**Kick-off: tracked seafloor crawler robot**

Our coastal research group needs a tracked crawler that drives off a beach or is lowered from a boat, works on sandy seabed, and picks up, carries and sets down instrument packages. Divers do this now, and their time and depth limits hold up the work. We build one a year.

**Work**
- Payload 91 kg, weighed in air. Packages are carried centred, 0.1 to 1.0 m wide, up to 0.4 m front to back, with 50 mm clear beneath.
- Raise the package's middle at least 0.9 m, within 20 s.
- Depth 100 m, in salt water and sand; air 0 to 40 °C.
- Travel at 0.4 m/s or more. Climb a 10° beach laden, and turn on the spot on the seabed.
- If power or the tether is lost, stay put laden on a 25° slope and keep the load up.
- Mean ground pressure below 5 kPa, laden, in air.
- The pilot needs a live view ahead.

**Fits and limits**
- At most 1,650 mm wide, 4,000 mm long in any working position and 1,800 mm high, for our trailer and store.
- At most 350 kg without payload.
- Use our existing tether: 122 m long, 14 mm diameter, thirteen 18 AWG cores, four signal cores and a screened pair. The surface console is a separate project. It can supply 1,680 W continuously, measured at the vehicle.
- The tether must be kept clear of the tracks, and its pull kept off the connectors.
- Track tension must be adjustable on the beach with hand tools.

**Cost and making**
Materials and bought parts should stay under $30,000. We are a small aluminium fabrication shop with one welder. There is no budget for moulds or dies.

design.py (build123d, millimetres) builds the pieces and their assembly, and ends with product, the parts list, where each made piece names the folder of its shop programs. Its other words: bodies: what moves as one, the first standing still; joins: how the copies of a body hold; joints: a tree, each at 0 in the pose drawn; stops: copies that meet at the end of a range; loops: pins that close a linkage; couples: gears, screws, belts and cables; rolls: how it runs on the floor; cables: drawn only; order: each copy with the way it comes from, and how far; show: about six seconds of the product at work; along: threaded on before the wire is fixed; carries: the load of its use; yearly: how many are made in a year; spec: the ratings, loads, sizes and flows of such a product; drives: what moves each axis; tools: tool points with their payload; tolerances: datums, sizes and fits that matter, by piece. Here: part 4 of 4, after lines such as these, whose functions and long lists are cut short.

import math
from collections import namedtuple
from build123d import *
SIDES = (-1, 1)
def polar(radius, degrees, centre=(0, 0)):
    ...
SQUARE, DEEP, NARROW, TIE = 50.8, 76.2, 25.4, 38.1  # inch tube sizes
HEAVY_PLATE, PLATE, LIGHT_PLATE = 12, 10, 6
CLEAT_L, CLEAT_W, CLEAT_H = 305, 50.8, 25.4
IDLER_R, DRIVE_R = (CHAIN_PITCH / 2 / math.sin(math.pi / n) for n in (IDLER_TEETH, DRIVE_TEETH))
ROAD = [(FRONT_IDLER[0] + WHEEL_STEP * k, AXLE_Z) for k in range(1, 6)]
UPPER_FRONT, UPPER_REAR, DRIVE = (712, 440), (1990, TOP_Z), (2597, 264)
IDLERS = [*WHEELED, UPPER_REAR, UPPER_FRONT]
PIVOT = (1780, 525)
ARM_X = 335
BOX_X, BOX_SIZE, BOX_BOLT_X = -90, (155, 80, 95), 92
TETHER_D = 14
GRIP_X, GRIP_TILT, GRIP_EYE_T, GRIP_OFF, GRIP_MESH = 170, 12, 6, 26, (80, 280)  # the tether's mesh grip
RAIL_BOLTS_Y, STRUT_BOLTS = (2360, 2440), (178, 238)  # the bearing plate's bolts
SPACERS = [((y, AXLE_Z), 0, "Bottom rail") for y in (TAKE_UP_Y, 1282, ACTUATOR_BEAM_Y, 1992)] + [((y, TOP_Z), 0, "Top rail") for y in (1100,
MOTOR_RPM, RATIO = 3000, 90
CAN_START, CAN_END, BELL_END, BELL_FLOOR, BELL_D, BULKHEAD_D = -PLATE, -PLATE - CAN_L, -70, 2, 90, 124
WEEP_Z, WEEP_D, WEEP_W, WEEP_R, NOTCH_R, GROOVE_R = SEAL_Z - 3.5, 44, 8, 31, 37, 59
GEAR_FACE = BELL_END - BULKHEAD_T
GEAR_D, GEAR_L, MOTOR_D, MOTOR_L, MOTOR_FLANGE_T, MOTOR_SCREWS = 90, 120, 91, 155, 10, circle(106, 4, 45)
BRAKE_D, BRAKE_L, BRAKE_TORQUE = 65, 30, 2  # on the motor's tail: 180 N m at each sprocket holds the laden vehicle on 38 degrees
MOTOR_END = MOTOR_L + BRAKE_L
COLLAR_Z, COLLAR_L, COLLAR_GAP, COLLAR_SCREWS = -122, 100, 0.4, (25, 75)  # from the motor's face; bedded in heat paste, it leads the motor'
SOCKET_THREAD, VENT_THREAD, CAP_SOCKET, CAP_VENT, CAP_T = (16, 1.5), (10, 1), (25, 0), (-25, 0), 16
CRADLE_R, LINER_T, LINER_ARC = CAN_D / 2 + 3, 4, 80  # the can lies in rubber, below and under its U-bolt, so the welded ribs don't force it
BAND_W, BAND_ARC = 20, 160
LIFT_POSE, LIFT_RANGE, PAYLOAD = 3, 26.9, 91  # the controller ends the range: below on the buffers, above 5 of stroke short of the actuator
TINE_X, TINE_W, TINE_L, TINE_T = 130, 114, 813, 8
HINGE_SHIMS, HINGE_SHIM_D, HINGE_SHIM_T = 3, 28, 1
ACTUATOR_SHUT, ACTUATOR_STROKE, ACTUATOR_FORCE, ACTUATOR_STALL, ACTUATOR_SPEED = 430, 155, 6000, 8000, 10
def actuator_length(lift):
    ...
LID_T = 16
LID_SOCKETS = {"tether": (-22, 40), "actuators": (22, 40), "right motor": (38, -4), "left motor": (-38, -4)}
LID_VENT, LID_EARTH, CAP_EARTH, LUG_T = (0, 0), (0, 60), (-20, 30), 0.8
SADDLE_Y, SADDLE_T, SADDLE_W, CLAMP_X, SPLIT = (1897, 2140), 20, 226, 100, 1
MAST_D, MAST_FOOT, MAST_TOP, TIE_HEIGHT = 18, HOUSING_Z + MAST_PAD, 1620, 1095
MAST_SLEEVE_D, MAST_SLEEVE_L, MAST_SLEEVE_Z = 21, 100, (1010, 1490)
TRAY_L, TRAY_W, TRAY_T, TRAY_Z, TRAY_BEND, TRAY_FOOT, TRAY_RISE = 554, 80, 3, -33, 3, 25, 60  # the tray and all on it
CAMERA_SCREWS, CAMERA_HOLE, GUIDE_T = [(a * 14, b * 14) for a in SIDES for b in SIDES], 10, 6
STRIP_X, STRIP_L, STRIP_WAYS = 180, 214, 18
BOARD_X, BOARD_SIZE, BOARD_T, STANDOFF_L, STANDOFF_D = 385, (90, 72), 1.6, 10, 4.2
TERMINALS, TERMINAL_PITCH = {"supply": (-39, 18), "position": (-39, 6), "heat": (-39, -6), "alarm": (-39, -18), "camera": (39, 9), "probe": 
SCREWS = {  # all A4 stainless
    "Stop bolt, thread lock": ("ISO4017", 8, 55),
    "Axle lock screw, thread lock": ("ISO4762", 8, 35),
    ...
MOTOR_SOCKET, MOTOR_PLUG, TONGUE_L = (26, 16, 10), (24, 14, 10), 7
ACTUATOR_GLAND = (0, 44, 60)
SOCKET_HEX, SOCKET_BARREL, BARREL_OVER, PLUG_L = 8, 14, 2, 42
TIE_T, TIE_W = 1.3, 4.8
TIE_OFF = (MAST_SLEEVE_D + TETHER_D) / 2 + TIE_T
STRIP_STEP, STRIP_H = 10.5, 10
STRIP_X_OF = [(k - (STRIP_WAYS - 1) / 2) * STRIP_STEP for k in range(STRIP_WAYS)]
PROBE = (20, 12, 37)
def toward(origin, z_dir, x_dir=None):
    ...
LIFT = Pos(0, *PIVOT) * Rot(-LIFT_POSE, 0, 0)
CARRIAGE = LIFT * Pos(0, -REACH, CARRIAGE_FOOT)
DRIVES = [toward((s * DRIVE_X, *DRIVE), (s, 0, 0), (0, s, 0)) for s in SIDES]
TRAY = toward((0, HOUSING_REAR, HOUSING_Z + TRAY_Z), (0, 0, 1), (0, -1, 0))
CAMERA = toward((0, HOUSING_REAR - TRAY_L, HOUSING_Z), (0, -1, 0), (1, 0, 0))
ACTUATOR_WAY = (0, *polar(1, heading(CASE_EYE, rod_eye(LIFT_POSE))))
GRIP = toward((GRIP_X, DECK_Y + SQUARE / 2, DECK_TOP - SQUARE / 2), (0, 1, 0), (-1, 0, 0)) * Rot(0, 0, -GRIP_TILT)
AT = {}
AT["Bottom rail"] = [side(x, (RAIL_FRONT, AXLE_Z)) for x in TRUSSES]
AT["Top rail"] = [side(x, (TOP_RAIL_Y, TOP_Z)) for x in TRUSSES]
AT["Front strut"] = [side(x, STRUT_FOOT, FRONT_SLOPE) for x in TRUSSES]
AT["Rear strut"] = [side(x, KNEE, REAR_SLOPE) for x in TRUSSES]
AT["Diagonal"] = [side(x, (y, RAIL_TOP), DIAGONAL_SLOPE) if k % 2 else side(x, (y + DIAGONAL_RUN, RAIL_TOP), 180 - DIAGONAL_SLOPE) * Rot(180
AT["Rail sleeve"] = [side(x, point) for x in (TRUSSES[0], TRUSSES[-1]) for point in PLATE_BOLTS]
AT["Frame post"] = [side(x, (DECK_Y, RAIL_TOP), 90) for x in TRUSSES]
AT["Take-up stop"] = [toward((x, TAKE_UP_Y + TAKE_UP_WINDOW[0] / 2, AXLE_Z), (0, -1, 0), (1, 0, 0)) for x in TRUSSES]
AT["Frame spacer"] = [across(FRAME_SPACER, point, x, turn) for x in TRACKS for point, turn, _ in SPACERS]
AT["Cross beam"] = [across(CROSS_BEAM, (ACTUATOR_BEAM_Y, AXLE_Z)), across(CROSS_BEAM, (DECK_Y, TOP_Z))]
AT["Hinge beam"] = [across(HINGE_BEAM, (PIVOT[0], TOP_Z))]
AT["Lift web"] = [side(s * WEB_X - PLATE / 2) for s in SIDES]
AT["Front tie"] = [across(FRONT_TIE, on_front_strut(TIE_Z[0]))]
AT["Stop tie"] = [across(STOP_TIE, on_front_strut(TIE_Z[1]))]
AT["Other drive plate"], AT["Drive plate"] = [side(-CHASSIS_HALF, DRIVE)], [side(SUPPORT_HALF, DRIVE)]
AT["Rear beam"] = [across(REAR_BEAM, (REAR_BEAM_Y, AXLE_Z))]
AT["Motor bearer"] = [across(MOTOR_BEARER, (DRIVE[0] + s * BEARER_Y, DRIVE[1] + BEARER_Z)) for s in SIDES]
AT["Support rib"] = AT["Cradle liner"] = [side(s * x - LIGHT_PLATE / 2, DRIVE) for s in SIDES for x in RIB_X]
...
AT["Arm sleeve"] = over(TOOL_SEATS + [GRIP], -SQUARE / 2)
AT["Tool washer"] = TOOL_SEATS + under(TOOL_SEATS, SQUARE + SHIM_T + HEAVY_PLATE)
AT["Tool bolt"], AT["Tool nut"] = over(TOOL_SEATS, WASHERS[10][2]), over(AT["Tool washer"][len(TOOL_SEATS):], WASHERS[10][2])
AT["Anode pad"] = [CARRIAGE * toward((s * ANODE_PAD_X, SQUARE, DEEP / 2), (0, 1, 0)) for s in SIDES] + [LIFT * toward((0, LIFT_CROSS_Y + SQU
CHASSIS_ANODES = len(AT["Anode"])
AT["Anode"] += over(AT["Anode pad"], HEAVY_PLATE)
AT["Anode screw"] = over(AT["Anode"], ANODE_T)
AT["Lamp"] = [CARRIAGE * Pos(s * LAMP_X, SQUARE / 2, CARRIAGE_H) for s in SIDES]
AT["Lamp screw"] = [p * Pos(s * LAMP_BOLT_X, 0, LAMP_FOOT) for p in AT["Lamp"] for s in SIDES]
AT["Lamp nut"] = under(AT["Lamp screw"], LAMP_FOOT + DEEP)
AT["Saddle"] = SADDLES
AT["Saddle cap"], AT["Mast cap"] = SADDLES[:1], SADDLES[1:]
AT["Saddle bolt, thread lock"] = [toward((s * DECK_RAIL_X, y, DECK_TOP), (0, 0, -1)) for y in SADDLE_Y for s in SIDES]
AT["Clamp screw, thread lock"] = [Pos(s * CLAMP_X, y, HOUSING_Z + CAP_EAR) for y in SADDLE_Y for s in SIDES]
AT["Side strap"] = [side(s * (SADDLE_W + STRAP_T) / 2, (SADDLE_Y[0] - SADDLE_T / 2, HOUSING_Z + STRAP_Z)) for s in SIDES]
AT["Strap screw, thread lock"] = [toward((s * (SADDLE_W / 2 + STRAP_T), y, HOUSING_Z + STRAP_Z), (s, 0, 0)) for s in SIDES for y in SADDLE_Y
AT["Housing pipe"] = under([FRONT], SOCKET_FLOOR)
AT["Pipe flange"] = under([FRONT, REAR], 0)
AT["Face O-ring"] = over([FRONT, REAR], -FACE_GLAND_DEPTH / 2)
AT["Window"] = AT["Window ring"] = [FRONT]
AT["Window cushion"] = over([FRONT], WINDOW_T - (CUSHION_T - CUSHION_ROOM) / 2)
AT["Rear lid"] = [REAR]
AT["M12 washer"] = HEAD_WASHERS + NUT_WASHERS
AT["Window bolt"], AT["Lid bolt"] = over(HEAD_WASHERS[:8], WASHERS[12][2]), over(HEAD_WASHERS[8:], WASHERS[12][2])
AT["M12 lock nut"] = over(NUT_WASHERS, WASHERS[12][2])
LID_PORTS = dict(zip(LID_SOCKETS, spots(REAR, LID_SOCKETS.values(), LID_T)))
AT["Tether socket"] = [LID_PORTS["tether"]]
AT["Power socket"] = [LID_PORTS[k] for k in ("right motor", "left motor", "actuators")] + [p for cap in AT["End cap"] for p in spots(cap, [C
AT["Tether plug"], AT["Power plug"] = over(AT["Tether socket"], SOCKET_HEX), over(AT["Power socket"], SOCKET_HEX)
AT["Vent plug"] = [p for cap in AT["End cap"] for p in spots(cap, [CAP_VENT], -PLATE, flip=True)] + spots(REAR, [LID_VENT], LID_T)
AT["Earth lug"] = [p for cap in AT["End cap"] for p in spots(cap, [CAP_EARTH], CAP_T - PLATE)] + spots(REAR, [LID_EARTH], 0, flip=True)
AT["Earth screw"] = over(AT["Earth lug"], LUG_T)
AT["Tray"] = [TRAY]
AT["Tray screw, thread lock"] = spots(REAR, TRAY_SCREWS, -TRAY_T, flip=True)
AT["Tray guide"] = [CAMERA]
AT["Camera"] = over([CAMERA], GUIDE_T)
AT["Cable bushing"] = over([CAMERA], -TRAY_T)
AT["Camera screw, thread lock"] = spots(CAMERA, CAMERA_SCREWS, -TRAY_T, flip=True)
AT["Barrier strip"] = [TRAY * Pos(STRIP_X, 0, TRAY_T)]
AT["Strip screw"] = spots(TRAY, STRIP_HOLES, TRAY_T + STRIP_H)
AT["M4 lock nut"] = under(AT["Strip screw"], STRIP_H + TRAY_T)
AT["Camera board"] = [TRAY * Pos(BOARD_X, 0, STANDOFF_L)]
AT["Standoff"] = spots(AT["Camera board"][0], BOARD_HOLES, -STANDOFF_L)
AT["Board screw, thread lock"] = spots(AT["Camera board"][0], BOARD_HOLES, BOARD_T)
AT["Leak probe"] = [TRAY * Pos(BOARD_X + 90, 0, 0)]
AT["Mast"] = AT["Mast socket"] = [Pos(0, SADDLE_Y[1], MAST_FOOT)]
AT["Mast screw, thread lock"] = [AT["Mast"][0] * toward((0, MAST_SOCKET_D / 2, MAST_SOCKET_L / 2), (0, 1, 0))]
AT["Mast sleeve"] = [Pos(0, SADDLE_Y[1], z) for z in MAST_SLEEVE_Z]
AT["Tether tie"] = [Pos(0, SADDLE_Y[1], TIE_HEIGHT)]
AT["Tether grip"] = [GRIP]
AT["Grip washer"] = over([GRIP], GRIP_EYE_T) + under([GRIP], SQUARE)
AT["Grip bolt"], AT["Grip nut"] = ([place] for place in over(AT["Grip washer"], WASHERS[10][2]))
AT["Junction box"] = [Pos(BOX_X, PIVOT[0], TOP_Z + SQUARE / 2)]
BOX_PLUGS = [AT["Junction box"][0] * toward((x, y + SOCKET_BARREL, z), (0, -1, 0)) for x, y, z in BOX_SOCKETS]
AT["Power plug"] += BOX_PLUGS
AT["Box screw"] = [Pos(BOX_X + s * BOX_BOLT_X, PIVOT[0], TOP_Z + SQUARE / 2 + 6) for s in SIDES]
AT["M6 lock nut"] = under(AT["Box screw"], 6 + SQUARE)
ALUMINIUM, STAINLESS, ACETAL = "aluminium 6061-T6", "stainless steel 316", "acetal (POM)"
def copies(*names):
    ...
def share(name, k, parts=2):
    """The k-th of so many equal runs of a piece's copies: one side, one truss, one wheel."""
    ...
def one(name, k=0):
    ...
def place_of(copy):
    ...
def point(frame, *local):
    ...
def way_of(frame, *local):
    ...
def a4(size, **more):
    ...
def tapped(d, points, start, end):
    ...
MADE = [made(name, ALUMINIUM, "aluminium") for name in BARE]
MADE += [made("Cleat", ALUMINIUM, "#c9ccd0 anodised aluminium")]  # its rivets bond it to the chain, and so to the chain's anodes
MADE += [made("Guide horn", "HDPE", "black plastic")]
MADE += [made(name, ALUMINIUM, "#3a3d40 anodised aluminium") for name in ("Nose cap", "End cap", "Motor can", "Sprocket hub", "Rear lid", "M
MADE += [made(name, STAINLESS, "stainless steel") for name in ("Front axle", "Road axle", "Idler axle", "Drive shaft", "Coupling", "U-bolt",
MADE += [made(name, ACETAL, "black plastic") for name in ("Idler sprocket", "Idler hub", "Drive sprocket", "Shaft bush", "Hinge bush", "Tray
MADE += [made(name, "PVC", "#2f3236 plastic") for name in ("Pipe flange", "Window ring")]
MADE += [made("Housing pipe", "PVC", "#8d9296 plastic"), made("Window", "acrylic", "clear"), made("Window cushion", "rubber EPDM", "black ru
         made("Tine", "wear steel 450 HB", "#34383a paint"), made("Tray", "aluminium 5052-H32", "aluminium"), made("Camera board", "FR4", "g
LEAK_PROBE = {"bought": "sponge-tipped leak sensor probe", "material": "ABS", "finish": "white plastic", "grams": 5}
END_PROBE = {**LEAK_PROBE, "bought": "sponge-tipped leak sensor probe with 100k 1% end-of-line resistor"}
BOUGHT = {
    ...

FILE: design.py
    "Cradle liner": {"bought": f"self-adhesive rubber strip {LIGHT_PLATE} x {LINER_T}", "material": "rubber EPDM", "finish": "black rubber"},
    "Can band": {"bought": f"self-adhesive rubber strip {BAND_W} x {LINER_T}", "material": "rubber EPDM", "finish": "black rubber"},
    "Earth lug": {"bought": "toothed locking ring terminal M4", "material": "copper", "finish": "tin"},
    "Tether tie": {"bought": f"cable tie {TIE_W} wide, breaks at 220 N", "material": "PA6", "finish": "black plastic"},  # it parts before the mast bends
    "Mast sleeve": {"bought": f"cold-shrink sleeve for 16 to 30 mm, {MAST_SLEEVE_L} long", "material": "rubber EPDM", "finish": "black rubber"},
    "Camera": {"bought": "analog colour video camera 12 V 1.5 W, 38 mm, with lens", "material": ALUMINIUM, "finish": "black paint", "grams": 80, "threads": tapped(3, CAMERA_SCREWS, 0, 9)},
    "Lamp": {"bought": "battery dive lamp 1000 lm, 60 degree beam, 2 h, for 100 m or deeper, with foot", "material": ALUMINIUM, "finish": "black paint", "grams": 350},
    "Barrier strip": {"bought": f"barrier terminal strip, {STRIP_WAYS} ways, 300 V 20 A", "material": "PBT-GF30 V0", "finish": "black plastic", "grams": 155},
    "Leak probe": END_PROBE, "Seal probe": END_PROBE, "Can probe": LEAK_PROBE,
    "Standoff": a4(f"STANDOFF M3x{STANDOFF_L}"),
    "M4 lock nut": a4("ISO10511 M4"),
    "M6 lock nut": a4("ISO7040 M6"), "Lamp nut": a4("ISO7040 M6"),
    "M8 lock nut": a4("ISO7040 M8"),
    "M10 lock nut": a4("ISO7040 M10"), "Grip nut": a4("ISO7040 M10"),
    "M12 lock nut": a4("ISO7040 M12"),
    "Sprocket washer": a4("ISO7089 M6"),
    "M10 washer": a4("ISO7089 M10"), "Tool washer": a4("ISO7089 M10"), "Grip washer": a4("ISO7089 M10"),
    "M12 washer": a4("ISO7089 M12"),
    **{name: a4(f"{standard} M{d}x{length}") for name, (standard, d, length) in SCREWS.items()},
}

# ---------------------------------------------------------------- bodies and joints
TRACK_NAMES = ("right", "left")
*ARM_SLEEVES, GRIP_SLEEVE = copies("Arm sleeve")
*CARRIAGE_PADS, CROSS_PAD = copies("Anode pad")
LIFT_FRAME = copies("Lift arm", "Lift cross tube", "Tail tube", "Hinge sleeve", "Hinge bush") + share("Actuator lug", 1) + ARM_SLEEVES + [CROSS_PAD]
CARRIAGE_FRAME = copies("Top beam", "Bottom beam", "Outer post", "Inner post", "Flat rung", "Tube rung", "Backrest bar", "Bracket base", "Bracket rib", "Beam sleeve") + CARRIAGE_PADS
BODIES = {"chassis": copies("Bottom rail"),
          "lift": LIFT_FRAME + CARRIAGE_FRAME + share("Clevis pin", 1) + share("E-clip", 1) + copies("Anode")[CHASSIS_ANODES:] + copies("Anode screw")[CHASSIS_ANODES:]
          + copies("Tine", "Bracket bolt", "Tine bolt", "M10 washer", "M10 lock nut", "Carriage shim", "Tool washer", "Tool bolt", "Tool nut", "Lamp", "Lamp screw", "Lamp nut")}
JOINTS = [{"name": "lift", "type": "hinge", "on": "chassis", "moves": "lift", "at": [0, *PIVOT], "axis": [-1, 0, 0], "range": [-LIFT_POSE, LIFT_RANGE - LIFT_POSE]}]
LEVER = (actuator_length(LIFT_RANGE) - actuator_length(LIFT_RANGE - 0.1)) / math.radians(0.1)  # the actuators' shortest arm about the hinge
DRIVEN = [{"joint": "lift", "by": ["Actuator-1", "Actuator rod-1"], "rated": round(2 * ACTUATOR_FORCE * LEVER / 1000, -2), "peak": round(2 * ACTUATOR_STALL * LEVER / 1000, -2),
           "speed": round(math.degrees(ACTUATOR_SPEED / LEVER), 1), "brake": True}]
COUPLES, LOOPS, ROLLING, FREE_WHEELS = [], [], [], []
TURNING = ("Drive shaft", "Coupling", "Coupling key", "Sprocket key", "Set screw, thread lock", "Gearbox output", "Bearing inner ring", "Shaft circlip", "Outer circlip", "Seal head",
           "Sprocket hub", "Drive sprocket", "Sprocket washer", "Sprocket screw, thread lock")


def wheel_joint(name, members):
    BODIES[name] = members
    JOINTS.append({"name": name, "type": "hinge", "on": "chassis", "moves": name, "at": point(place_of(members[0]), 0, 0, 0), "axis": [1, 0, 0]})


for k, hand in enumerate(TRACK_NAMES):
    track, case, rod = f"{hand} track", f"{hand} actuator", f"{hand} actuator rod"
    wheel_joint(track, [c for name in TURNING for c in share(name, k)])
    wheel_joint(f"{hand} armature", [one("Armature", k), one("Gearbox input", k)])
    COUPLES.append({"follows": f"{hand} armature", "drive": track, "ratio": RATIO, "between": [one("Gearbox input", k), one("Gearbox output", k)], "unit": True})
    DRIVEN.append({"joint": track, "by": [one("Motor", k), one("Armature", k)], "rated": 110, "peak": 150, "speed": MOTOR_RPM * 6 / RATIO, "brake": True})
    for j, idler in enumerate(share("Idler sprocket", k)):
        wheel_joint(f"{hand} idler {j + 1}", [idler] + [c for name in ("Idler hub", "Idler bolt", "Idler nut") for c in share(name, k * len(IDLERS) + j, 2 * len(IDLERS))])
        COUPLES.append({"follows": f"{hand} idler {j + 1}", "drive": track, "between": [idler, one("Drive sprocket", k)], "belt": one("Chain", k)})
    for j, pair in enumerate(zip(share("Road wheel", k), share("Tyre", k))):
        wheel_joint(f"{hand} wheel {j + 1}", list(pair))
        FREE_WHEELS.append(f"{hand} wheel {j + 1}")
    ROLLING += [[f"{hand} idler {j + 1}", share("Idler sprocket", k)[j]] for j in (0, len(ROAD))]
    BODIES[case], BODIES[rod] = [one("Actuator", k), one("Eye bush", 2 * k)], [one("Actuator rod", k), one("Eye bush", 2 * k + 1)]
    JOINTS.append({"name": case, "type": "hinge", "on": "chassis", "moves": case, "at": point(AT["Actuator"][k], 0, 0, 0), "axis": [-1, 0, 0]})
    JOINTS.append({"name": rod, "type": "slide", "on": case, "moves": rod, "at": point(AT["Actuator"][k], 0, 0, 300), "axis": list(ACTUATOR_WAY),
                   "range": [actuator_length(a) - actuator_length(LIFT_POSE) for a in (0, LIFT_RANGE)]})
    LOOPS.append({"between": [rod, "lift"], "at": point(AT["Actuator rod"][k], 0, 0, 0), "axis": [1, 0, 0]})

# ---------------------------------------------------------------- joins; all welds are TIG
WELDS, JOINS, DRIVE_PLATES = [], [], copies("Other drive plate", "Drive plate")
for t in range(4):
    bottom, top = one("Bottom rail", t), one("Top rail", t)
    WELDS += [(web, rail) for web in share("Diagonal", t, 4) + [one("Frame post", t), one("Front strut", t)] for rail in (bottom, top)]
    WELDS += [(one("Rear strut", t), top), (one("Take-up stop", t), bottom)]
    WELDS += [(spacer, one(rail, t)) for spacer, (_, _, rail) in zip(share("Frame spacer", t // 2), SPACERS)]
for k, t in enumerate((1, 2)):
    plate, (arm, inner, outer) = DRIVE_PLATES[k], (one(name, k) for name in ("Lift arm", "Inner post", "Outer post"))
    WELDS += [("Cross beam-1", one("Bottom rail", t)), ("Cross beam-2", one("Top rail", t)), ("Hinge beam-1", one("Top rail", t)), ("Front tie-1", one("Front strut", t)), ("Stop tie-1", one("Front strut", t))]
    WELDS += [(plate, c) for c in [one("Bottom rail", t), one("Rear strut", t)] + copies("Rear beam", "Motor bearer")]
    WELDS += [(one("Deck post", k), "Cross beam-2"), (one("Deck post", k), "Deck beam-1"), (one("Deck rail", k), "Deck beam-1")]
    WELDS += [(arm, c) for c in copies("Lift cross tube", "Tail tube") + [one("Hinge sleeve", k)] + share("Actuator lug", 2 + k, 4) + ARM_SLEEVES[2 * k:2 * k + 2]]
    WELDS += [(one("Lift web", k), beam) for beam in copies("Cross beam", "Hinge beam")]
    WELDS += [(one("Front lifting eye", k), tie) for tie in ("Front tie-1", "Stop tie-1")] + [(one("Rear lifting eye", k), "Rear beam-1")]
    WELDS += [(inner, bar) for bar in copies("Backrest bar")]
    WELDS += [(post, c) for post in (inner, outer) for c in copies("Top beam", "Bottom beam") + share("Flat rung", k) + [one("Tube rung", k)]]
    WELDS += [(sleeve, one("Bottom rail" if j < len(RAIL_BOLTS_Y) else "Rear strut", 3 * k)) for j, sleeve in enumerate(share("Rail sleeve", k))]
    WELDS += [(sleeve, one("Motor bearer", k)) for sleeve in share("Tie sleeve", k, 3)] + [(share("Tie sleeve", 2, 3)[k], "Stop tie-1")]
    JOINS += [[bush, one(end, k), "press"] for bush, end in zip(share("Eye bush", k), ("Actuator", "Actuator rod"))]
    JOINS += [[one("Seal seat", k), one("Nose cap", k), "press"]] + [[one(name, k), one("Drive shaft", k), "press"] for name in ("Seal head", "Bearing inner ring")]
    JOINS += [[c, one("Drive shaft", k), "snap"] for c in share("Outer circlip", k)] + [[c, one("Bearing plate", k), "press"] for c in share("Dowel", k)]
    JOINS += [[one("Motor plug", k), one("Motor", k), "press"]]
    JOINS += [[one("Can probe", k), one("Heat collar", k), "glue"], [one("Seal probe", k), one("Nose cap", k), "glue"], [one("Can band", k), one("Motor can", k), "glue"]]
    JOINS += [[one("Bore circlip", k), one("Nose cap", k), "snap"], [one("Shaft circlip", k), one("Drive shaft", k), "snap"], [one("Shaft bush", k), one("Bearing plate", k), "press"]]
    JOINS += [[one("Gearbox input", k), one("Armature", k), "press"]]  # the gearbox's own clamping hub grips the motor's shaft
    JOINS += [[one("Pipe flange", k), "Housing pipe-1", "glue"]]  # solvent cement
    JOINS += [[c, one("Hinge sleeve", k), "press"] for c in share("Hinge bush", k)]
WELDS += [(rib, c) for rib in copies("Support rib") for c in copies("Rear beam", "Motor bearer")] + [(sleeve, "Bottom beam-1") for sleeve in copies("Beam sleeve")]
JOINS += [[liner, rib, "glue"] for liner, rib in zip(copies("Cradle liner"), copies("Support rib"))]
WELDS += [(lug, "Hinge beam-1") for lug in copies("Hinge lug")] + [(lug, "Cross beam-1") for lug in share("Actuator lug", 0)]
for k, base in enumerate(copies("Bracket base")):
    WELDS += [(base, "Bottom beam-1")] + [(rib, c) for rib in share("Bracket rib", k, 3) for c in (base, "Bottom beam-1")]
WELDS += [(pad, "Bottom beam-1") for pad in CARRIAGE_PADS] + [(CROSS_PAD, "Lift cross tube-1"), (GRIP_SLEEVE, "Deck beam-1"), ("Mast socket-1", "Mast cap-1")]
JOINS += [[a, b, "weld"] for a, b in WELDS]
JOINS += [[c, "Tray-1", "press"] for c in copies("Standoff")] + [["Leak probe-1", "Tray-1", "glue"], ["Tether tie-1", "Mast sleeve-1", "tie"]]
JOINS += [[c, "Mast-1", "press"] for c in copies("Mast sleeve")]  # shrunk on
JOINS += [["Cable bushing-1", "Tray-1", "press"]]


# ---------------------------------------------------------------- order of assembly
def put(members, way, travel=80):
    return [{"put": list(members), "from": list(way), "travel": travel}]


def axial(members, travel=60, sense=1):
    """Each copy comes in along its own z; those that come the same way share a step."""
    ways = {}
    for copy in members:
        ways.setdefault(tuple(v + 0.0 for v in way_of(place_of(copy), 0, 0, sense)), []).append(copy)
    return [step for way, same in ways.items() for step in put(same, way, travel)]


def first(*members):
    return [{"put": list(members)}]


def group(name, steps, way, travel):
    return [{"group": name, "steps": steps}] + put([f"@{name}"], way, travel)


PLUS_X, MINUS_X, BEHIND, AHEAD, ABOVE, BELOW = (1, 0, 0), (-1, 0, 0), (0, 1, 0), (0, -1, 0), (0, 0, 1), (0, 0, -1)


def truss(t):
    steps = first(one("Bottom rail", t)) + put([one("Take-up stop", t)], PLUS_X) + put(share("Diagonal", t, 4) + [one("Frame post", t), one("Front strut", t)], ABOVE)
    return group(f"truss {t + 1}", steps + put([one("Top rail", t)], PLUS_X) + put([one("Rear strut", t)], PLUS_X), PLUS_X, 100)


def drive_unit(k):
    out, back = (SIDES[k], 0, 0), (-SIDES[k], 0, 0)
    mine = lambda name: share(name, k)
    keys, sets, can_screws, rings = mine("Coupling key"), mine("Set screw, thread lock"), mine("Can screw, thread lock"), mine("Can O-ring")
    gear = first(*mine("Gearbox"), *mine("Gearbox output"), *mine("Gearbox input")) + axial(keys[1:], 20) + put(mine("Bulkhead"), out)
    gear += axial(mine("Gearbox screw, thread lock")) + put(mine("Coupling"), out) + axial(sets[:1], 20)
    cap = first(*mine("End cap")) + put(rings[2:], out) + axial([one("Power socket", 3 + k), one("Vent plug", k)]) + axial([one("Earth lug", k)]) + axial([one("Earth screw", k)])
    steps = first(*mine("Nose cap")) + put(mine("Bearing outer ring") + mine("Bearing inner ring"), back, 100) + put(mine("Bore circlip"), back, 100)
    steps += put(mine("Drive shaft"), out, 120) + put(mine("Shaft circlip"), back, 100) + put(mine("Seal seat") + mine("Seal head"), out, 170) + axial(mine("Sprocket key"), 15)
    steps += put(mine("Sprocket hub"), out, 130) + put(mine("Outer circlip")[:1], out) + put(mine("Outer circlip")[1:], out) + axial(sets[1:], 60)
    steps += [{"put": keys[:1], "path": [way_of(place_of(keys[0]), 0, 0, 6), [100 * v for v in back]]}] + put(mine("Seal probe"), back)
    steps += group(f"gearbox {k + 1}", gear, back, 100) + axial(mine("Bulkhead screw, thread lock"), 150)
    steps += put(mine("Motor") + mine("Armature"), back) + axial(mine("Motor screw, thread lock"), 170)
    steps += put(mine("Heat collar"), back, 150) + axial(mine("Collar screw, thread lock"), 30) + put(mine("Can probe"), back) + put(rings[:2], back, 360) + put(mine("Motor can"), back, 400)
    steps += put(mine("Motor plug"), back, 60) + group(f"end cap {k + 1}", cap, back, 60) + axial(can_screws, 20)
    steps = group(f"drive {k + 1}", steps, out, 650) + axial(mine("Flange screw, thread lock"), 200)
    steps += put(mine("Drive sprocket"), out, 200) + axial(mine("Sprocket washer"), 120) + axial(mine("Sprocket screw, thread lock"), 120)
    return steps + group(f"bearing plate {k + 1}", first(*mine("Bearing plate")) + put(mine("Shaft bush"), back), out, 60) + axial(mine("Dowel"), 40)


def from_inside(members, inward):
    """Each of a pair comes into the track's loop from its own side, and then outward onto its seat."""
    paths = {}
    for j, copy in enumerate(members):
        rise = tuple(round(v, 2) + 0.0 for v in way_of(place_of(copy), *inward))
        paths.setdefault((rise, (SIDES[j % 2] * CLEAT_L / 2, 0, 0)), []).append(copy)
    return [{"put": same, "path": [list(move) for move in path]} for path, same in paths.items()]


def track_steps(k):
    """A track is riveted and bolted together on the bench, wrapped round its wheels, and closed by the chain's connecting link and the belts' lacing."""
    steps = first(one("Chain", k)) + axial(share("Cleat", k), 20) + axial(share("Rivet", k), 20) + put([one("Belt", k)], PLUS_X, 130) + put([one("Other belt", k)], MINUS_X, 130)
    steps += axial(share("Chain anode", k), 30) + axial(share("Chain anode screw", k), 30) + from_inside(share("Chain anode nut", k), (0, 0, 30))
    steps += from_inside(share("Guide horn", k), (0, 20, 0)) + from_inside(share("Belt bolt", k), (0, 0, 45)) + axial(share("Belt nut", k), 30)
    return [{"group": f"track {k + 1}", "steps": steps}, {"put": [f"@track {k + 1}"], "in_place": "wound"}]


ORDER = truss(0)[:1] + first("@truss 1") + put(share("Frame spacer", 0), PLUS_X) + truss(1)
ORDER += put(DRIVE_PLATES[:1] + copies("Cross beam", "Hinge beam", "Front tie", "Stop tie"), PLUS_X) + put(copies("Rear beam", "Motor bearer"), PLUS_X) + put(copies("Support rib"), BELOW)
ORDER += put(copies("Lift web"), PLUS_X, 800) + put(DRIVE_PLATES[1:], PLUS_X) + truss(2) + put(share("Frame spacer", 1), PLUS_X) + truss(3)
ORDER += put(share("Rail sleeve", 0), MINUS_X) + put(share("Rail sleeve", 1), PLUS_X) + put(copies("Tie sleeve"), ABOVE)
ORDER += put(copies("Hinge lug", "Deck post", "Front lifting eye", "Rear lifting eye") + share("Actuator lug", 0), ABOVE) + put(copies("Deck beam"), ABOVE) + put([GRIP_SLEEVE], BEHIND) + put(copies("Deck rail"), ABOVE)
LIFT_UP, LIFT_DOWN, LIFT_AHEAD, LIFT_BEHIND = (way_of(LIFT, *way) for way in (ABOVE, BELOW, AHEAD, BEHIND))
ORDER += [{"group": "lift frame", "steps": first("Lift arm-1") + put(copies("Lift cross tube"), PLUS_X) + put(["Lift arm-2"], PLUS_X) + put(copies("Hinge sleeve") + ARM_SLEEVES, PLUS_X) + put([CROSS_PAD], LIFT_BEHIND)
           + put(copies("Tail tube"), LIFT_UP) + put(share("Actuator lug", 1), LIFT_DOWN) + axial(copies("Hinge bush"), 40, -1)}]
ORDER += [{"group": "carriage", "steps": first("Bottom beam-1") + put(copies("Beam sleeve"), LIFT_UP, 100) + put(copies("Bracket base"), LIFT_AHEAD) + put(copies("Bracket rib"), LIFT_UP) + put(copies("Inner post"), LIFT_UP)
           + put(CARRIAGE_PADS, LIFT_BEHIND) + put(copies("Top beam"), LIFT_UP) + put(copies("Flat rung", "Tube rung", "Backrest bar"), LIFT_AHEAD) + put(["Outer post-1"], MINUS_X) + put(["Outer post-2"], PLUS_X)}]

ORDER += put(copies("Stop post", "Cradle liner"), ABOVE) + axial(copies("Stop bolt, thread lock")) + put(copies("Buffer"), ABOVE)
for k, idler in enumerate(copies("Idler sprocket")):
    hubs, bolts, nuts = (share(name, k, 2 * len(IDLERS)) for name in ("Idler hub", "Idler bolt", "Idler nut"))
    ORDER += group(f"idler {k + 1}", first(idler) + put(hubs[:1], MINUS_X) + put(hubs[1:], PLUS_X) + axial(bolts) + axial(nuts), ABOVE if k % len(IDLERS) > len(ROAD) else BELOW, 200)
for k, s in enumerate(SIDES):
    ORDER += put(share("Front axle", k) + share("Road axle", k) + share("Idler axle", k), (s, 0, 0), 300)
ORDER += axial(copies("Rail washer")) + axial(copies("Axle lock screw, thread lock"))
for name in ("Take-up washer", "Take-up nut", "Take-up jam nut"):
    ORDER += put(copies(name)[::2], MINUS_X, 30) + put(copies(name)[1::2], PLUS_X, 30)
ORDER += axial(copies("Take-up rod, thread lock"), 380)
ORDER += drive_unit(0) + drive_unit(1)
ORDER += axial(copies("Plate bolt")) + put(copies("Can band"), ABOVE, 100) + put(copies("U-bolt"), ABOVE, 200) + axial(copies("M8 lock nut"), 25)
ORDER += axial(copies("Anode")[:CHASSIS_ANODES], 20) + axial(copies("Anode screw")[:CHASSIS_ANODES], 30)
for k, pair in enumerate(zip(copies("Road wheel"), copies("Tyre"))):
    ORDER += put(pair, (SIDES[k % 2], 0, 0))
ORDER += axial(copies("Axle washer"), 20) + axial(copies("Axle bolt, thread lock"), 100) + track_steps(0) + track_steps(1)
ORDER += put(["@lift frame"], ABOVE, 150) + [step for k in reversed(range(HINGE_SHIMS)) for step in put(share("Hinge shim", k, HINGE_SHIMS), ABOVE)]
ORDER += axial(copies("Hinge pin"), 120) + put(copies("Keeper"), BELOW, 10) + axial(copies("Keeper screw, thread lock"), 30)
for k in range(2):
    ORDER += group(f"actuator {k + 1}", first(one("Actuator", k), one("Actuator rod", k)) + put(share("Eye bush", k), PLUS_X), AHEAD, 120)
ORDER += axial(copies("Clevis pin")) + put(share("E-clip", 0), ABOVE, 20) + put(share("E-clip", 1), BELOW, 20)
ORDER += put(["@carriage"], LIFT_AHEAD, 400) + put(copies("Carriage shim"), LIFT_UP) + axial(copies("Tool washer"), 20) + axial(copies("Tool bolt"), 100) + axial(copies("Tool nut"), 25)
ORDER += axial(copies("Anode")[CHASSIS_ANODES:], 20) + axial(copies("Anode screw")[CHASSIS_ANODES:], 30) + put(copies("Tine"), LIFT_DOWN, 20)
ORDER += axial(copies("Bracket bolt"), 40) + axial(copies("Tine bolt"), 130) + axial(copies("M10 washer"), 50) + axial(copies("M10 lock nut"), 50)
ORDER += put(copies("Lamp"), LIFT_UP, 30) + axial(copies("Lamp screw"), 100) + axial(copies("Lamp nut"), 25)
ORDER += put(copies("Junction box"), ABOVE, 30) + axial(copies("Box screw"), 80) + axial(copies("M6 lock nut"), 25)
ORDER += put(copies("Saddle"), ABOVE) + axial(copies("Saddle bolt, thread lock"), 32) + put(["Side strap-1"], MINUS_X) + put(["Side strap-2"], PLUS_X) + axial(copies("Strap screw, thread lock"), 30)
TRAY_STEPS = first("Tray-1") + put(copies("Standoff"), BELOW, 20) + put(copies("Camera board", "Barrier strip"), ABOVE) + axial(copies("Board screw, thread lock", "Strip screw"), 30) + put(copies("Leak probe", "M4 lock nut"), BELOW)
TRAY_STEPS += put(copies("Tray guide"), AHEAD) + put(copies("Cable bushing"), BEHIND, 20) + put(copies("Camera"), AHEAD) + axial(copies("Camera screw, thread lock"), 30) + put(copies("Rear lid"), BEHIND) + axial(copies("Tray screw, thread lock"), 20)
TRAY_STEPS += axial(["Tether socket-1", "Vent plug-3"] + copies("Power socket")[:3]) + axial(["Earth lug-3"], 20) + axial(["Earth screw-3"], 20)
HOUSING_STEPS = first("Housing pipe-1") + put(["Pipe flange-1"], AHEAD) + put(["Pipe flange-2"], BEHIND) + axial(copies("Face O-ring"), 20)
HOUSING_STEPS += put(copies("Window"), AHEAD) + put(copies("Window cushion"), AHEAD) + put(copies("Window ring"), AHEAD) + group("tray", TRAY_STEPS, BEHIND, 680)
HOUSING_STEPS += axial(share("M12 washer", 0), 20) + axial(copies("Window bolt", "Lid bolt"), 100)
for k in range(4):
    HOUSING_STEPS += axial(share("M12 washer", 4 + k, 8), 60) + axial(share("M12 lock nut", k, 4), 60)
ORDER += [{"group": "mast cap", "steps": first("Mast cap-1") + put(copies("Mast socket"), ABOVE)}]
ORDER += group("housing", HOUSING_STEPS, ABOVE, 300) + put(copies("Saddle cap"), ABOVE, 150) + put(["@mast cap"], ABOVE, 150) + axial(copies("Clamp screw, thread lock"), 80)
ORDER += put(copies("Mast"), ABOVE, 60) + axial(copies("Mast screw, thread lock"), 30) + put(["Mast sleeve-1"], ABOVE, 620) + put(["Mast sleeve-2"], ABOVE, 140)
ORDER += put(copies("Tether grip"), PLUS_X) + axial(copies("Grip washer"), 20) + axial(copies("Grip bolt"), 100) + axial(copies("Grip nut"), 25)
ORDER += [{"put": copies("Tether tie"), "in_place": "tied"}] + axial(copies("Tether plug", "Power plug"), 20)

# ---------------------------------------------------------------- electrics
# The surface console (isolated supplies, controllers, safety relay, fuses, monitor) is a cabinet of its own.
# Its contactor feeds the motors, the brakes and the actuators. The latching stop button or any alarm opens it, until a hand resets the safety relay:
# its back contacts then short both motors, and the brakes close by their springs, as they do if the tether is cut or unplugged.
# The tether is 122 m long: 13 cores of 18 AWG (5.1 ohm a pair), 4 signal cores and a screened pair. Each driver adds what it loses at the current measured.
#   right motor     0 to +-90 V at the motor, 6.5 A; 9 A for 10 s, then held back to 6.5 A (the tether loses 33 to 46 V), slow fuse 8 A; reversing speed controller 1;
#                   tether, strip ways 1 and 2, lid socket, motor cable, end cap socket, motor plug
#   left motor      the same from speed controller 2, strip ways 3 and 4
#   right actuator  0 to +-48 V at the actuator, 5 A, limited to 6.7 A (the tether loses 26 to 34 V), fuse 8 A for the cable; channel 1 of the lift controller;
#                   strip ways 5 and 6, lid socket, junction box. Its limit switches break its own motor only; it holds by its screw.
#   left actuator   the same from channel 2, strip ways 7 and 8
#   positions       each actuator's sensor has 24 V from J6, behind a fuse of its own, and sends 4 to 20 mA up strip way 11 or 12. The lift controller slows
#                   the one that leads, to keep them within 1 mm (1.1 kN), and ramps both down at the ends of the range. It cuts both at 2 mm apart, on a lost signal,
#                   after 2 s over 5.5 A, or after 1 s without motion; a stalled lift can then only be backed off.
#   brakes          24 V at the coils, 1 A for both, fuse 2 A; brake relay, closed while a track is driven; strip ways 9 and 10, and on with each motor's cable
# camera board    24 V, 0.2 A, fuse 1 A, taken ahead of the contactor; strip ways 13 and 14 to J1.
#                   J3 gives the camera 12 V; its video leaves on the screened pair.
#   leak alarm      J4 feeds three branches, each ended by 100k in its last probe: the housing's, and through strip ways 15 and 16 each can's probe and then its seal's.
#                   J2.2 draws 5 mA from the tether's DRY core only while all three are whole and dry and the board has its 12 V.
#   heat alarm      J5 feeds the thermal switches of both motors and both actuators in series (they open at 110 C; strip ways 17 and 18 link them),
#                   and the loop's 10 mA goes on through J2.1 up the COOL core.
#                   Each alarm has its lamp, and trips when its current is missing or twice too high: so do a dead board and a broken or shorted core.
#   earth           a core of its own to a screw on the lid, and on through each lead to the end caps' screws, the motors' frames and the actuators' cases;
#                   the console's insulation monitor drops the contactor if a rail leaks to it or to the sea.


def lead(d, finish, *stations, body="chassis"):
    return {"d": d, "finish": finish, "through": [[s[2] if len(s) > 2 else body, list(s[0]), list(s[1])] for s in stations]}


def leaving(frame, *local, way=(0, 0, 1)):
    return point(frame, *local), way_of(frame, *way)


def entering(frame, *local):
    return leaving(frame, *local, way=(0, 0, -1))


def on_strip(k, row):
    return TRAY * Pos(STRIP_X + STRIP_X_OF[k], row * 6.5, TRAY_T + STRIP_H + 3)


def on_board(name, pole):
    """A terminal's mouth, which faces the board's nearer end."""
    x, y = TERMINALS[name]
    return AT["Camera board"][0] * toward((x + math.copysign(5, x), y + pole * TERMINAL_PITCH / 2, BOARD_T + 4), (x, 0, 0))


def tail(port, x, y):
    """A solder pin on the dry side of a socket."""
    return LID_PORTS[port] * Pos(x, y, -LID_T) * Rot(180, 0, 0)


def pin(port, k):
    """One of the ring of pins round a socket's earth pin."""
    return tail(port, *(polar(7.5, 24 * k) if port == "tether" else polar(5.5, 36 * k)))


def wire(d, finish, start, end, *between):
    return lead(d, finish, leaving(start, 0, 0, 0), *between, entering(end, 0, 0, 0))


def over_strip(y, way):
    return leaving(TRAY, STRIP_X + STRIP_L / 4, y, 70, way=way)


BRAKE_WAYS, POSITION_WAYS, BOARD_WAYS, PROBE_WAYS, HEAT_WAYS = (8, 9), (10, 11), (12, 13), (14, 15), (16, 17)  # the strip's ways
FEEDS = {"right motor": (0, 1, *BRAKE_WAYS), "left motor": (2, 3, *BRAKE_WAYS), "actuators": (4, 5, 6, 7, *POSITION_WAYS)}  # on each socket's first pins
SENSOR_PINS, HEAT_IN, HEAT_OUT = (6, 7), 8, 9  # its other pins: a can's probes or the position sensors' supply, and the heat loop
JACKET, EARTH, ALARM, BRAKE, POLES, PLUG_END = "black rubber", "green plastic", "yellow plastic", "blue plastic", ("red plastic", "black plastic"), SOCKET_HEX + PLUG_L
MOTOR_CORES = [(2.5, POLES[0]), (2.5, POLES[1]), (2, EARTH), *[(1.5, BRAKE)] * 2, *[(1.5, ALARM)] * 4]
CABLES = [lead(TETHER_D, "#c8e020 rubber", ((480, 2100, 1590), (-0.72, 0.05, -0.69)), ((70, SADDLE_Y[1] - 5, TIE_HEIGHT + 120), (-0.62, 0.05, -0.78)), ((TIE_OFF, SADDLE_Y[1], TIE_HEIGHT), BELOW),
               *[leaving(GRIP, 0, y, GRIP_OFF, way=AHEAD) for y in (*GRIP_MESH[::-1], -SQUARE / 2)], ((GRIP_X + 15, 2090, 465), BEHIND),
               ((110, 2480, 660), (-0.3, 0.2, 0.93)), entering(LID_PORTS["tether"], 0, 0, PLUG_END))]
CABLES += [lead(9, JACKET, leaving(LID_PORTS["actuators"], 0, 0, PLUG_END), ((45, 2450, 690), BELOW), ((10, 2200, 350), (-0.2, -0.93, -0.3)), ((BOX_X, 1740, 325), AHEAD),
                ((BOX_X, 1635, 385), ABOVE), entering(BOX_PLUGS[1], 0, 0, PLUG_L))]
for k, (hand, s) in enumerate(zip(TRACK_NAMES, SIDES)):
    port, cap_socket, case, motor = f"{hand} motor", AT["Power socket"][3 + k], AT["Actuator"][k], AT["Motor"][k]
    CABLES += [lead(9, JACKET, leaving(LID_PORTS[port], 0, 0, PLUG_END), ((s * 30, 2470, 660), (0, 0.45, -0.89)), ((-s * 30, DRIVE[0] + s * CAP_SOCKET[0], DRIVE[1] + 70), BELOW), entering(cap_socket, 0, 0, PLUG_END))]
    CABLES += [lead(7, JACKET, leaving(BOX_PLUGS[2 * k], 0, 0, PLUG_L), ((BOX_X + s * 95, 1635, 430), (s * 0.9, 0, -0.44)),
                    ((s * (ARM_X - 45), 1675, 370), (s * 0.9, 0, -0.44)), (*leaving(case, *ACTUATOR_GLAND, way=AHEAD), f"{hand} actuator"))]
    for j, (d, finish) in enumerate(MOTOR_CORES):
        row, column = divmod(j, 5)
        motor_plug = AT["Motor plug"][k] * Pos(0, 0, 3 * row - MOTOR_PLUG[2] / 2)
        coil = [leaving(motor_plug, *polar(32 + 3 * column, a), 0, way=(*polar(1, a + 90), 0)) for a in (150, 225, 300)]  # lets the cap be drawn out far enough to reach the plug
        CABLES += [lead(d, finish, leaving(motor_plug, 4 * column - 8, MOTOR_PLUG[1] / 2, 0, way=BEHIND), *coil, entering(cap_socket * Rot(180, 0, 0), *polar(5.5, 40 * j), CAP_T))]
    for pole, way, own in zip(SIDES, PROBE_WAYS, SENSOR_PINS):
        drain = [entering(DRIVES[k], 1.5 * pole, -r, z) for r, z in ((NOTCH_R + 5, BELL_END + 3), (GEAR_D / 2 + 4, GEAR_FACE - 3), *((GROOVE_R + 2, GEAR_FACE - GEAR_L + COLLAR_Z + z) for z in (COLLAR_L + 5, 0)))]
        CABLES += [lead(1.5, ALARM, entering(AT["Seal probe"][k], 1.5 * pole, 0, -PROBE[2]), *drain, leaving(AT["Heat collar"][k], 1.5 * pole, -GROOVE_R, -PROBE[0] / 2, way=(0, 0.5, -0.87)))]
        CABLES += [lead(1.5, ALARM, leaving(AT["Can probe"][k], -PROBE[0] / 2, -4, 3 * pole - PROBE[2] / 2, way=MINUS_X), entering(motor, 3 * pole, -MOTOR_D / 2 - 2, -MOTOR_L),
                        entering(motor, 3 * pole, -BRAKE_D / 2 - 8, 5 - MOTOR_END), leaving(motor, 3 * pole, -MOTOR_SOCKET[1] / 2, -MOTOR_END - 5, way=BEHIND))]
        CABLES += [wire(1.5, ALARM, pin(port, own), on_strip(way, 1))]
    CABLES += [lead(2, EARTH, leaving(cap_socket, -3, 0, -CAP_T, way=BELOW), entering(AT["Earth lug"][k], 10, 0, LUG_T))]
CABLES += [lead(2, EARTH, leaving(AT["Earth lug"][2], 10, 0, LUG_T), entering(tail(port, 0, 0), 0, 0, 0)) for port in LID_SOCKETS]
CABLES += [wire(2, POLES[way % 2], pin("tether", way), on_strip(way, 1)) for way in range(PROBE_WAYS[0])]
CABLES += [wire(2, POLES[way % 2], on_strip(way, -1), pin(port, own)) for port, ways in FEEDS.items() for own, way in enumerate(ways)]
for way, (before, after) in zip(HEAT_WAYS, (("right motor", "left motor"), ("left motor", "actuators"))):
    CABLES += [wire(1.5, ALARM, pin(before, HEAT_OUT), on_strip(way, 1)), wire(1.5, ALARM, on_strip(way, -1), pin(after, HEAT_IN))]
for j, (pole, finish, loop_end) in enumerate(zip(SIDES, POLES, (pin("right motor", HEAT_IN), pin("actuators", HEAT_OUT)))):
    CABLES += [wire(2, finish, on_strip(BOARD_WAYS[j], -1), on_board("supply", -pole))]
    CABLES += [wire(1.5, ALARM, on_strip(PROBE_WAYS[j], -1), on_board("probe", pole), leaving(TRAY, BOARD_X + 50, 2 * pole - 20, 50, way=PLUS_X))]
    CABLES += [wire(1.5, POLES[0], on_board("position", -pole), pin("actuators", SENSOR_PINS[j]), over_strip(-10 - 2 * pole, MINUS_X))]
    CABLES += [wire(1.5, ALARM, on_board("heat", -pole), loop_end, over_strip(-20 - 2 * pole, MINUS_X))]
    CABLES += [wire(1.5, ALARM, on_board("alarm", pole), tail("tether", 2.5 * pole, -2.5), over_strip(20 + 2 * pole, MINUS_X))]
    CABLES += [lead(1.5, finish, leaving(on_board("camera", -pole), 0, 0, 0), leaving(CAMERA, 2 * pole, -1.5, -TRAY_T - 10), leaving(CAMERA, 2 * pole, -1.5, GUIDE_T))]
    CABLES += [lead(1.5, finish, leaving(on_board("probe", pole), 0, 0, 0), leaving(TRAY, BOARD_X + 80 + 2 * pole, -TRAY_W / 2 - 8, 10, way=BELOW), leaving(AT["Leak probe"][0], 2 * pole, -6, -10, way=BEHIND))]
CABLES += [lead(3, "grey plastic", leaving(CAMERA, 0, 2, GUIDE_T, way=BELOW), leaving(CAMERA, 0, 2, -TRAY_T - 10, way=BELOW), leaving(TRAY, BOARD_X, 10, 75, way=MINUS_X), entering(tail("tether", 0, 3.5), 0, 0, 0))]


def driving(degrees):
    """Both drive sprockets turn, and the loose wheels roll on the belts."""
    return {**{f"{hand} track": degrees for hand in TRACK_NAMES}, **{wheel: round(degrees * DRIVE_R / IDLER_R) for wheel in FREE_WHEELS}}


product = {
    "name": "Tracked seafloor crawler robot",
    "yearly": 1,
    "pieces": {**{name: piece for entry in MADE for name, piece in entry.items()}, **BOUGHT},
    "bodies": BODIES,
    "joins": JOINS,
    "joints": JOINTS,
    "loops": LOOPS,
    "couples": COUPLES,
    "stops": [{"joint": "lift", "at": -LIFT_POSE, "between": ["Lift arm-1", "Buffer-1"]}],
    "drives": DRIVEN,
    "rolls": {"along": [0, -1, 0], "driven_by": "right idler 1", "wheels": ROLLING},
    "tools": [{"on": "Tine-2", "at": point(CARRIAGE, 0, -TINE_L / 2, 0), "payload_kg": PAYLOAD}],
    "carries": [{"on": copies("Tine"), "newtons": round(PAYLOAD * 9.81)}],
    "cables": CABLES,
    "order": ORDER,
    "show": [{"move": {"lift": -LIFT_POSE}, "seconds": 0.6},
             {"move": driving(240), "seconds": 1.8},
             {"move": {"lift": LIFT_RANGE - LIFT_POSE}, "seconds": 1.8},
             {"move": driving(0), "seconds": 1.6},
             {"move": {"lift": 0}, "seconds": 1.2}],
    "spec": {"grams": 270000, "depth_m": 100, "ip": 68, "volts": 90, "watts": 1680, "use": "vehicle, outdoor, wet", "celsius": [0, 40],
             "loads": [{"on": "Tine-2", "newtons": round(PAYLOAD * 9.81), "way": list(BELOW), "at": point(CARRIAGE, 0, -TINE_L / 2, 0)}]},
    "tolerances": {"together": [["Bearing plate", "Bottom rail"], ["Bearing plate", "Rear strut"]]},
}
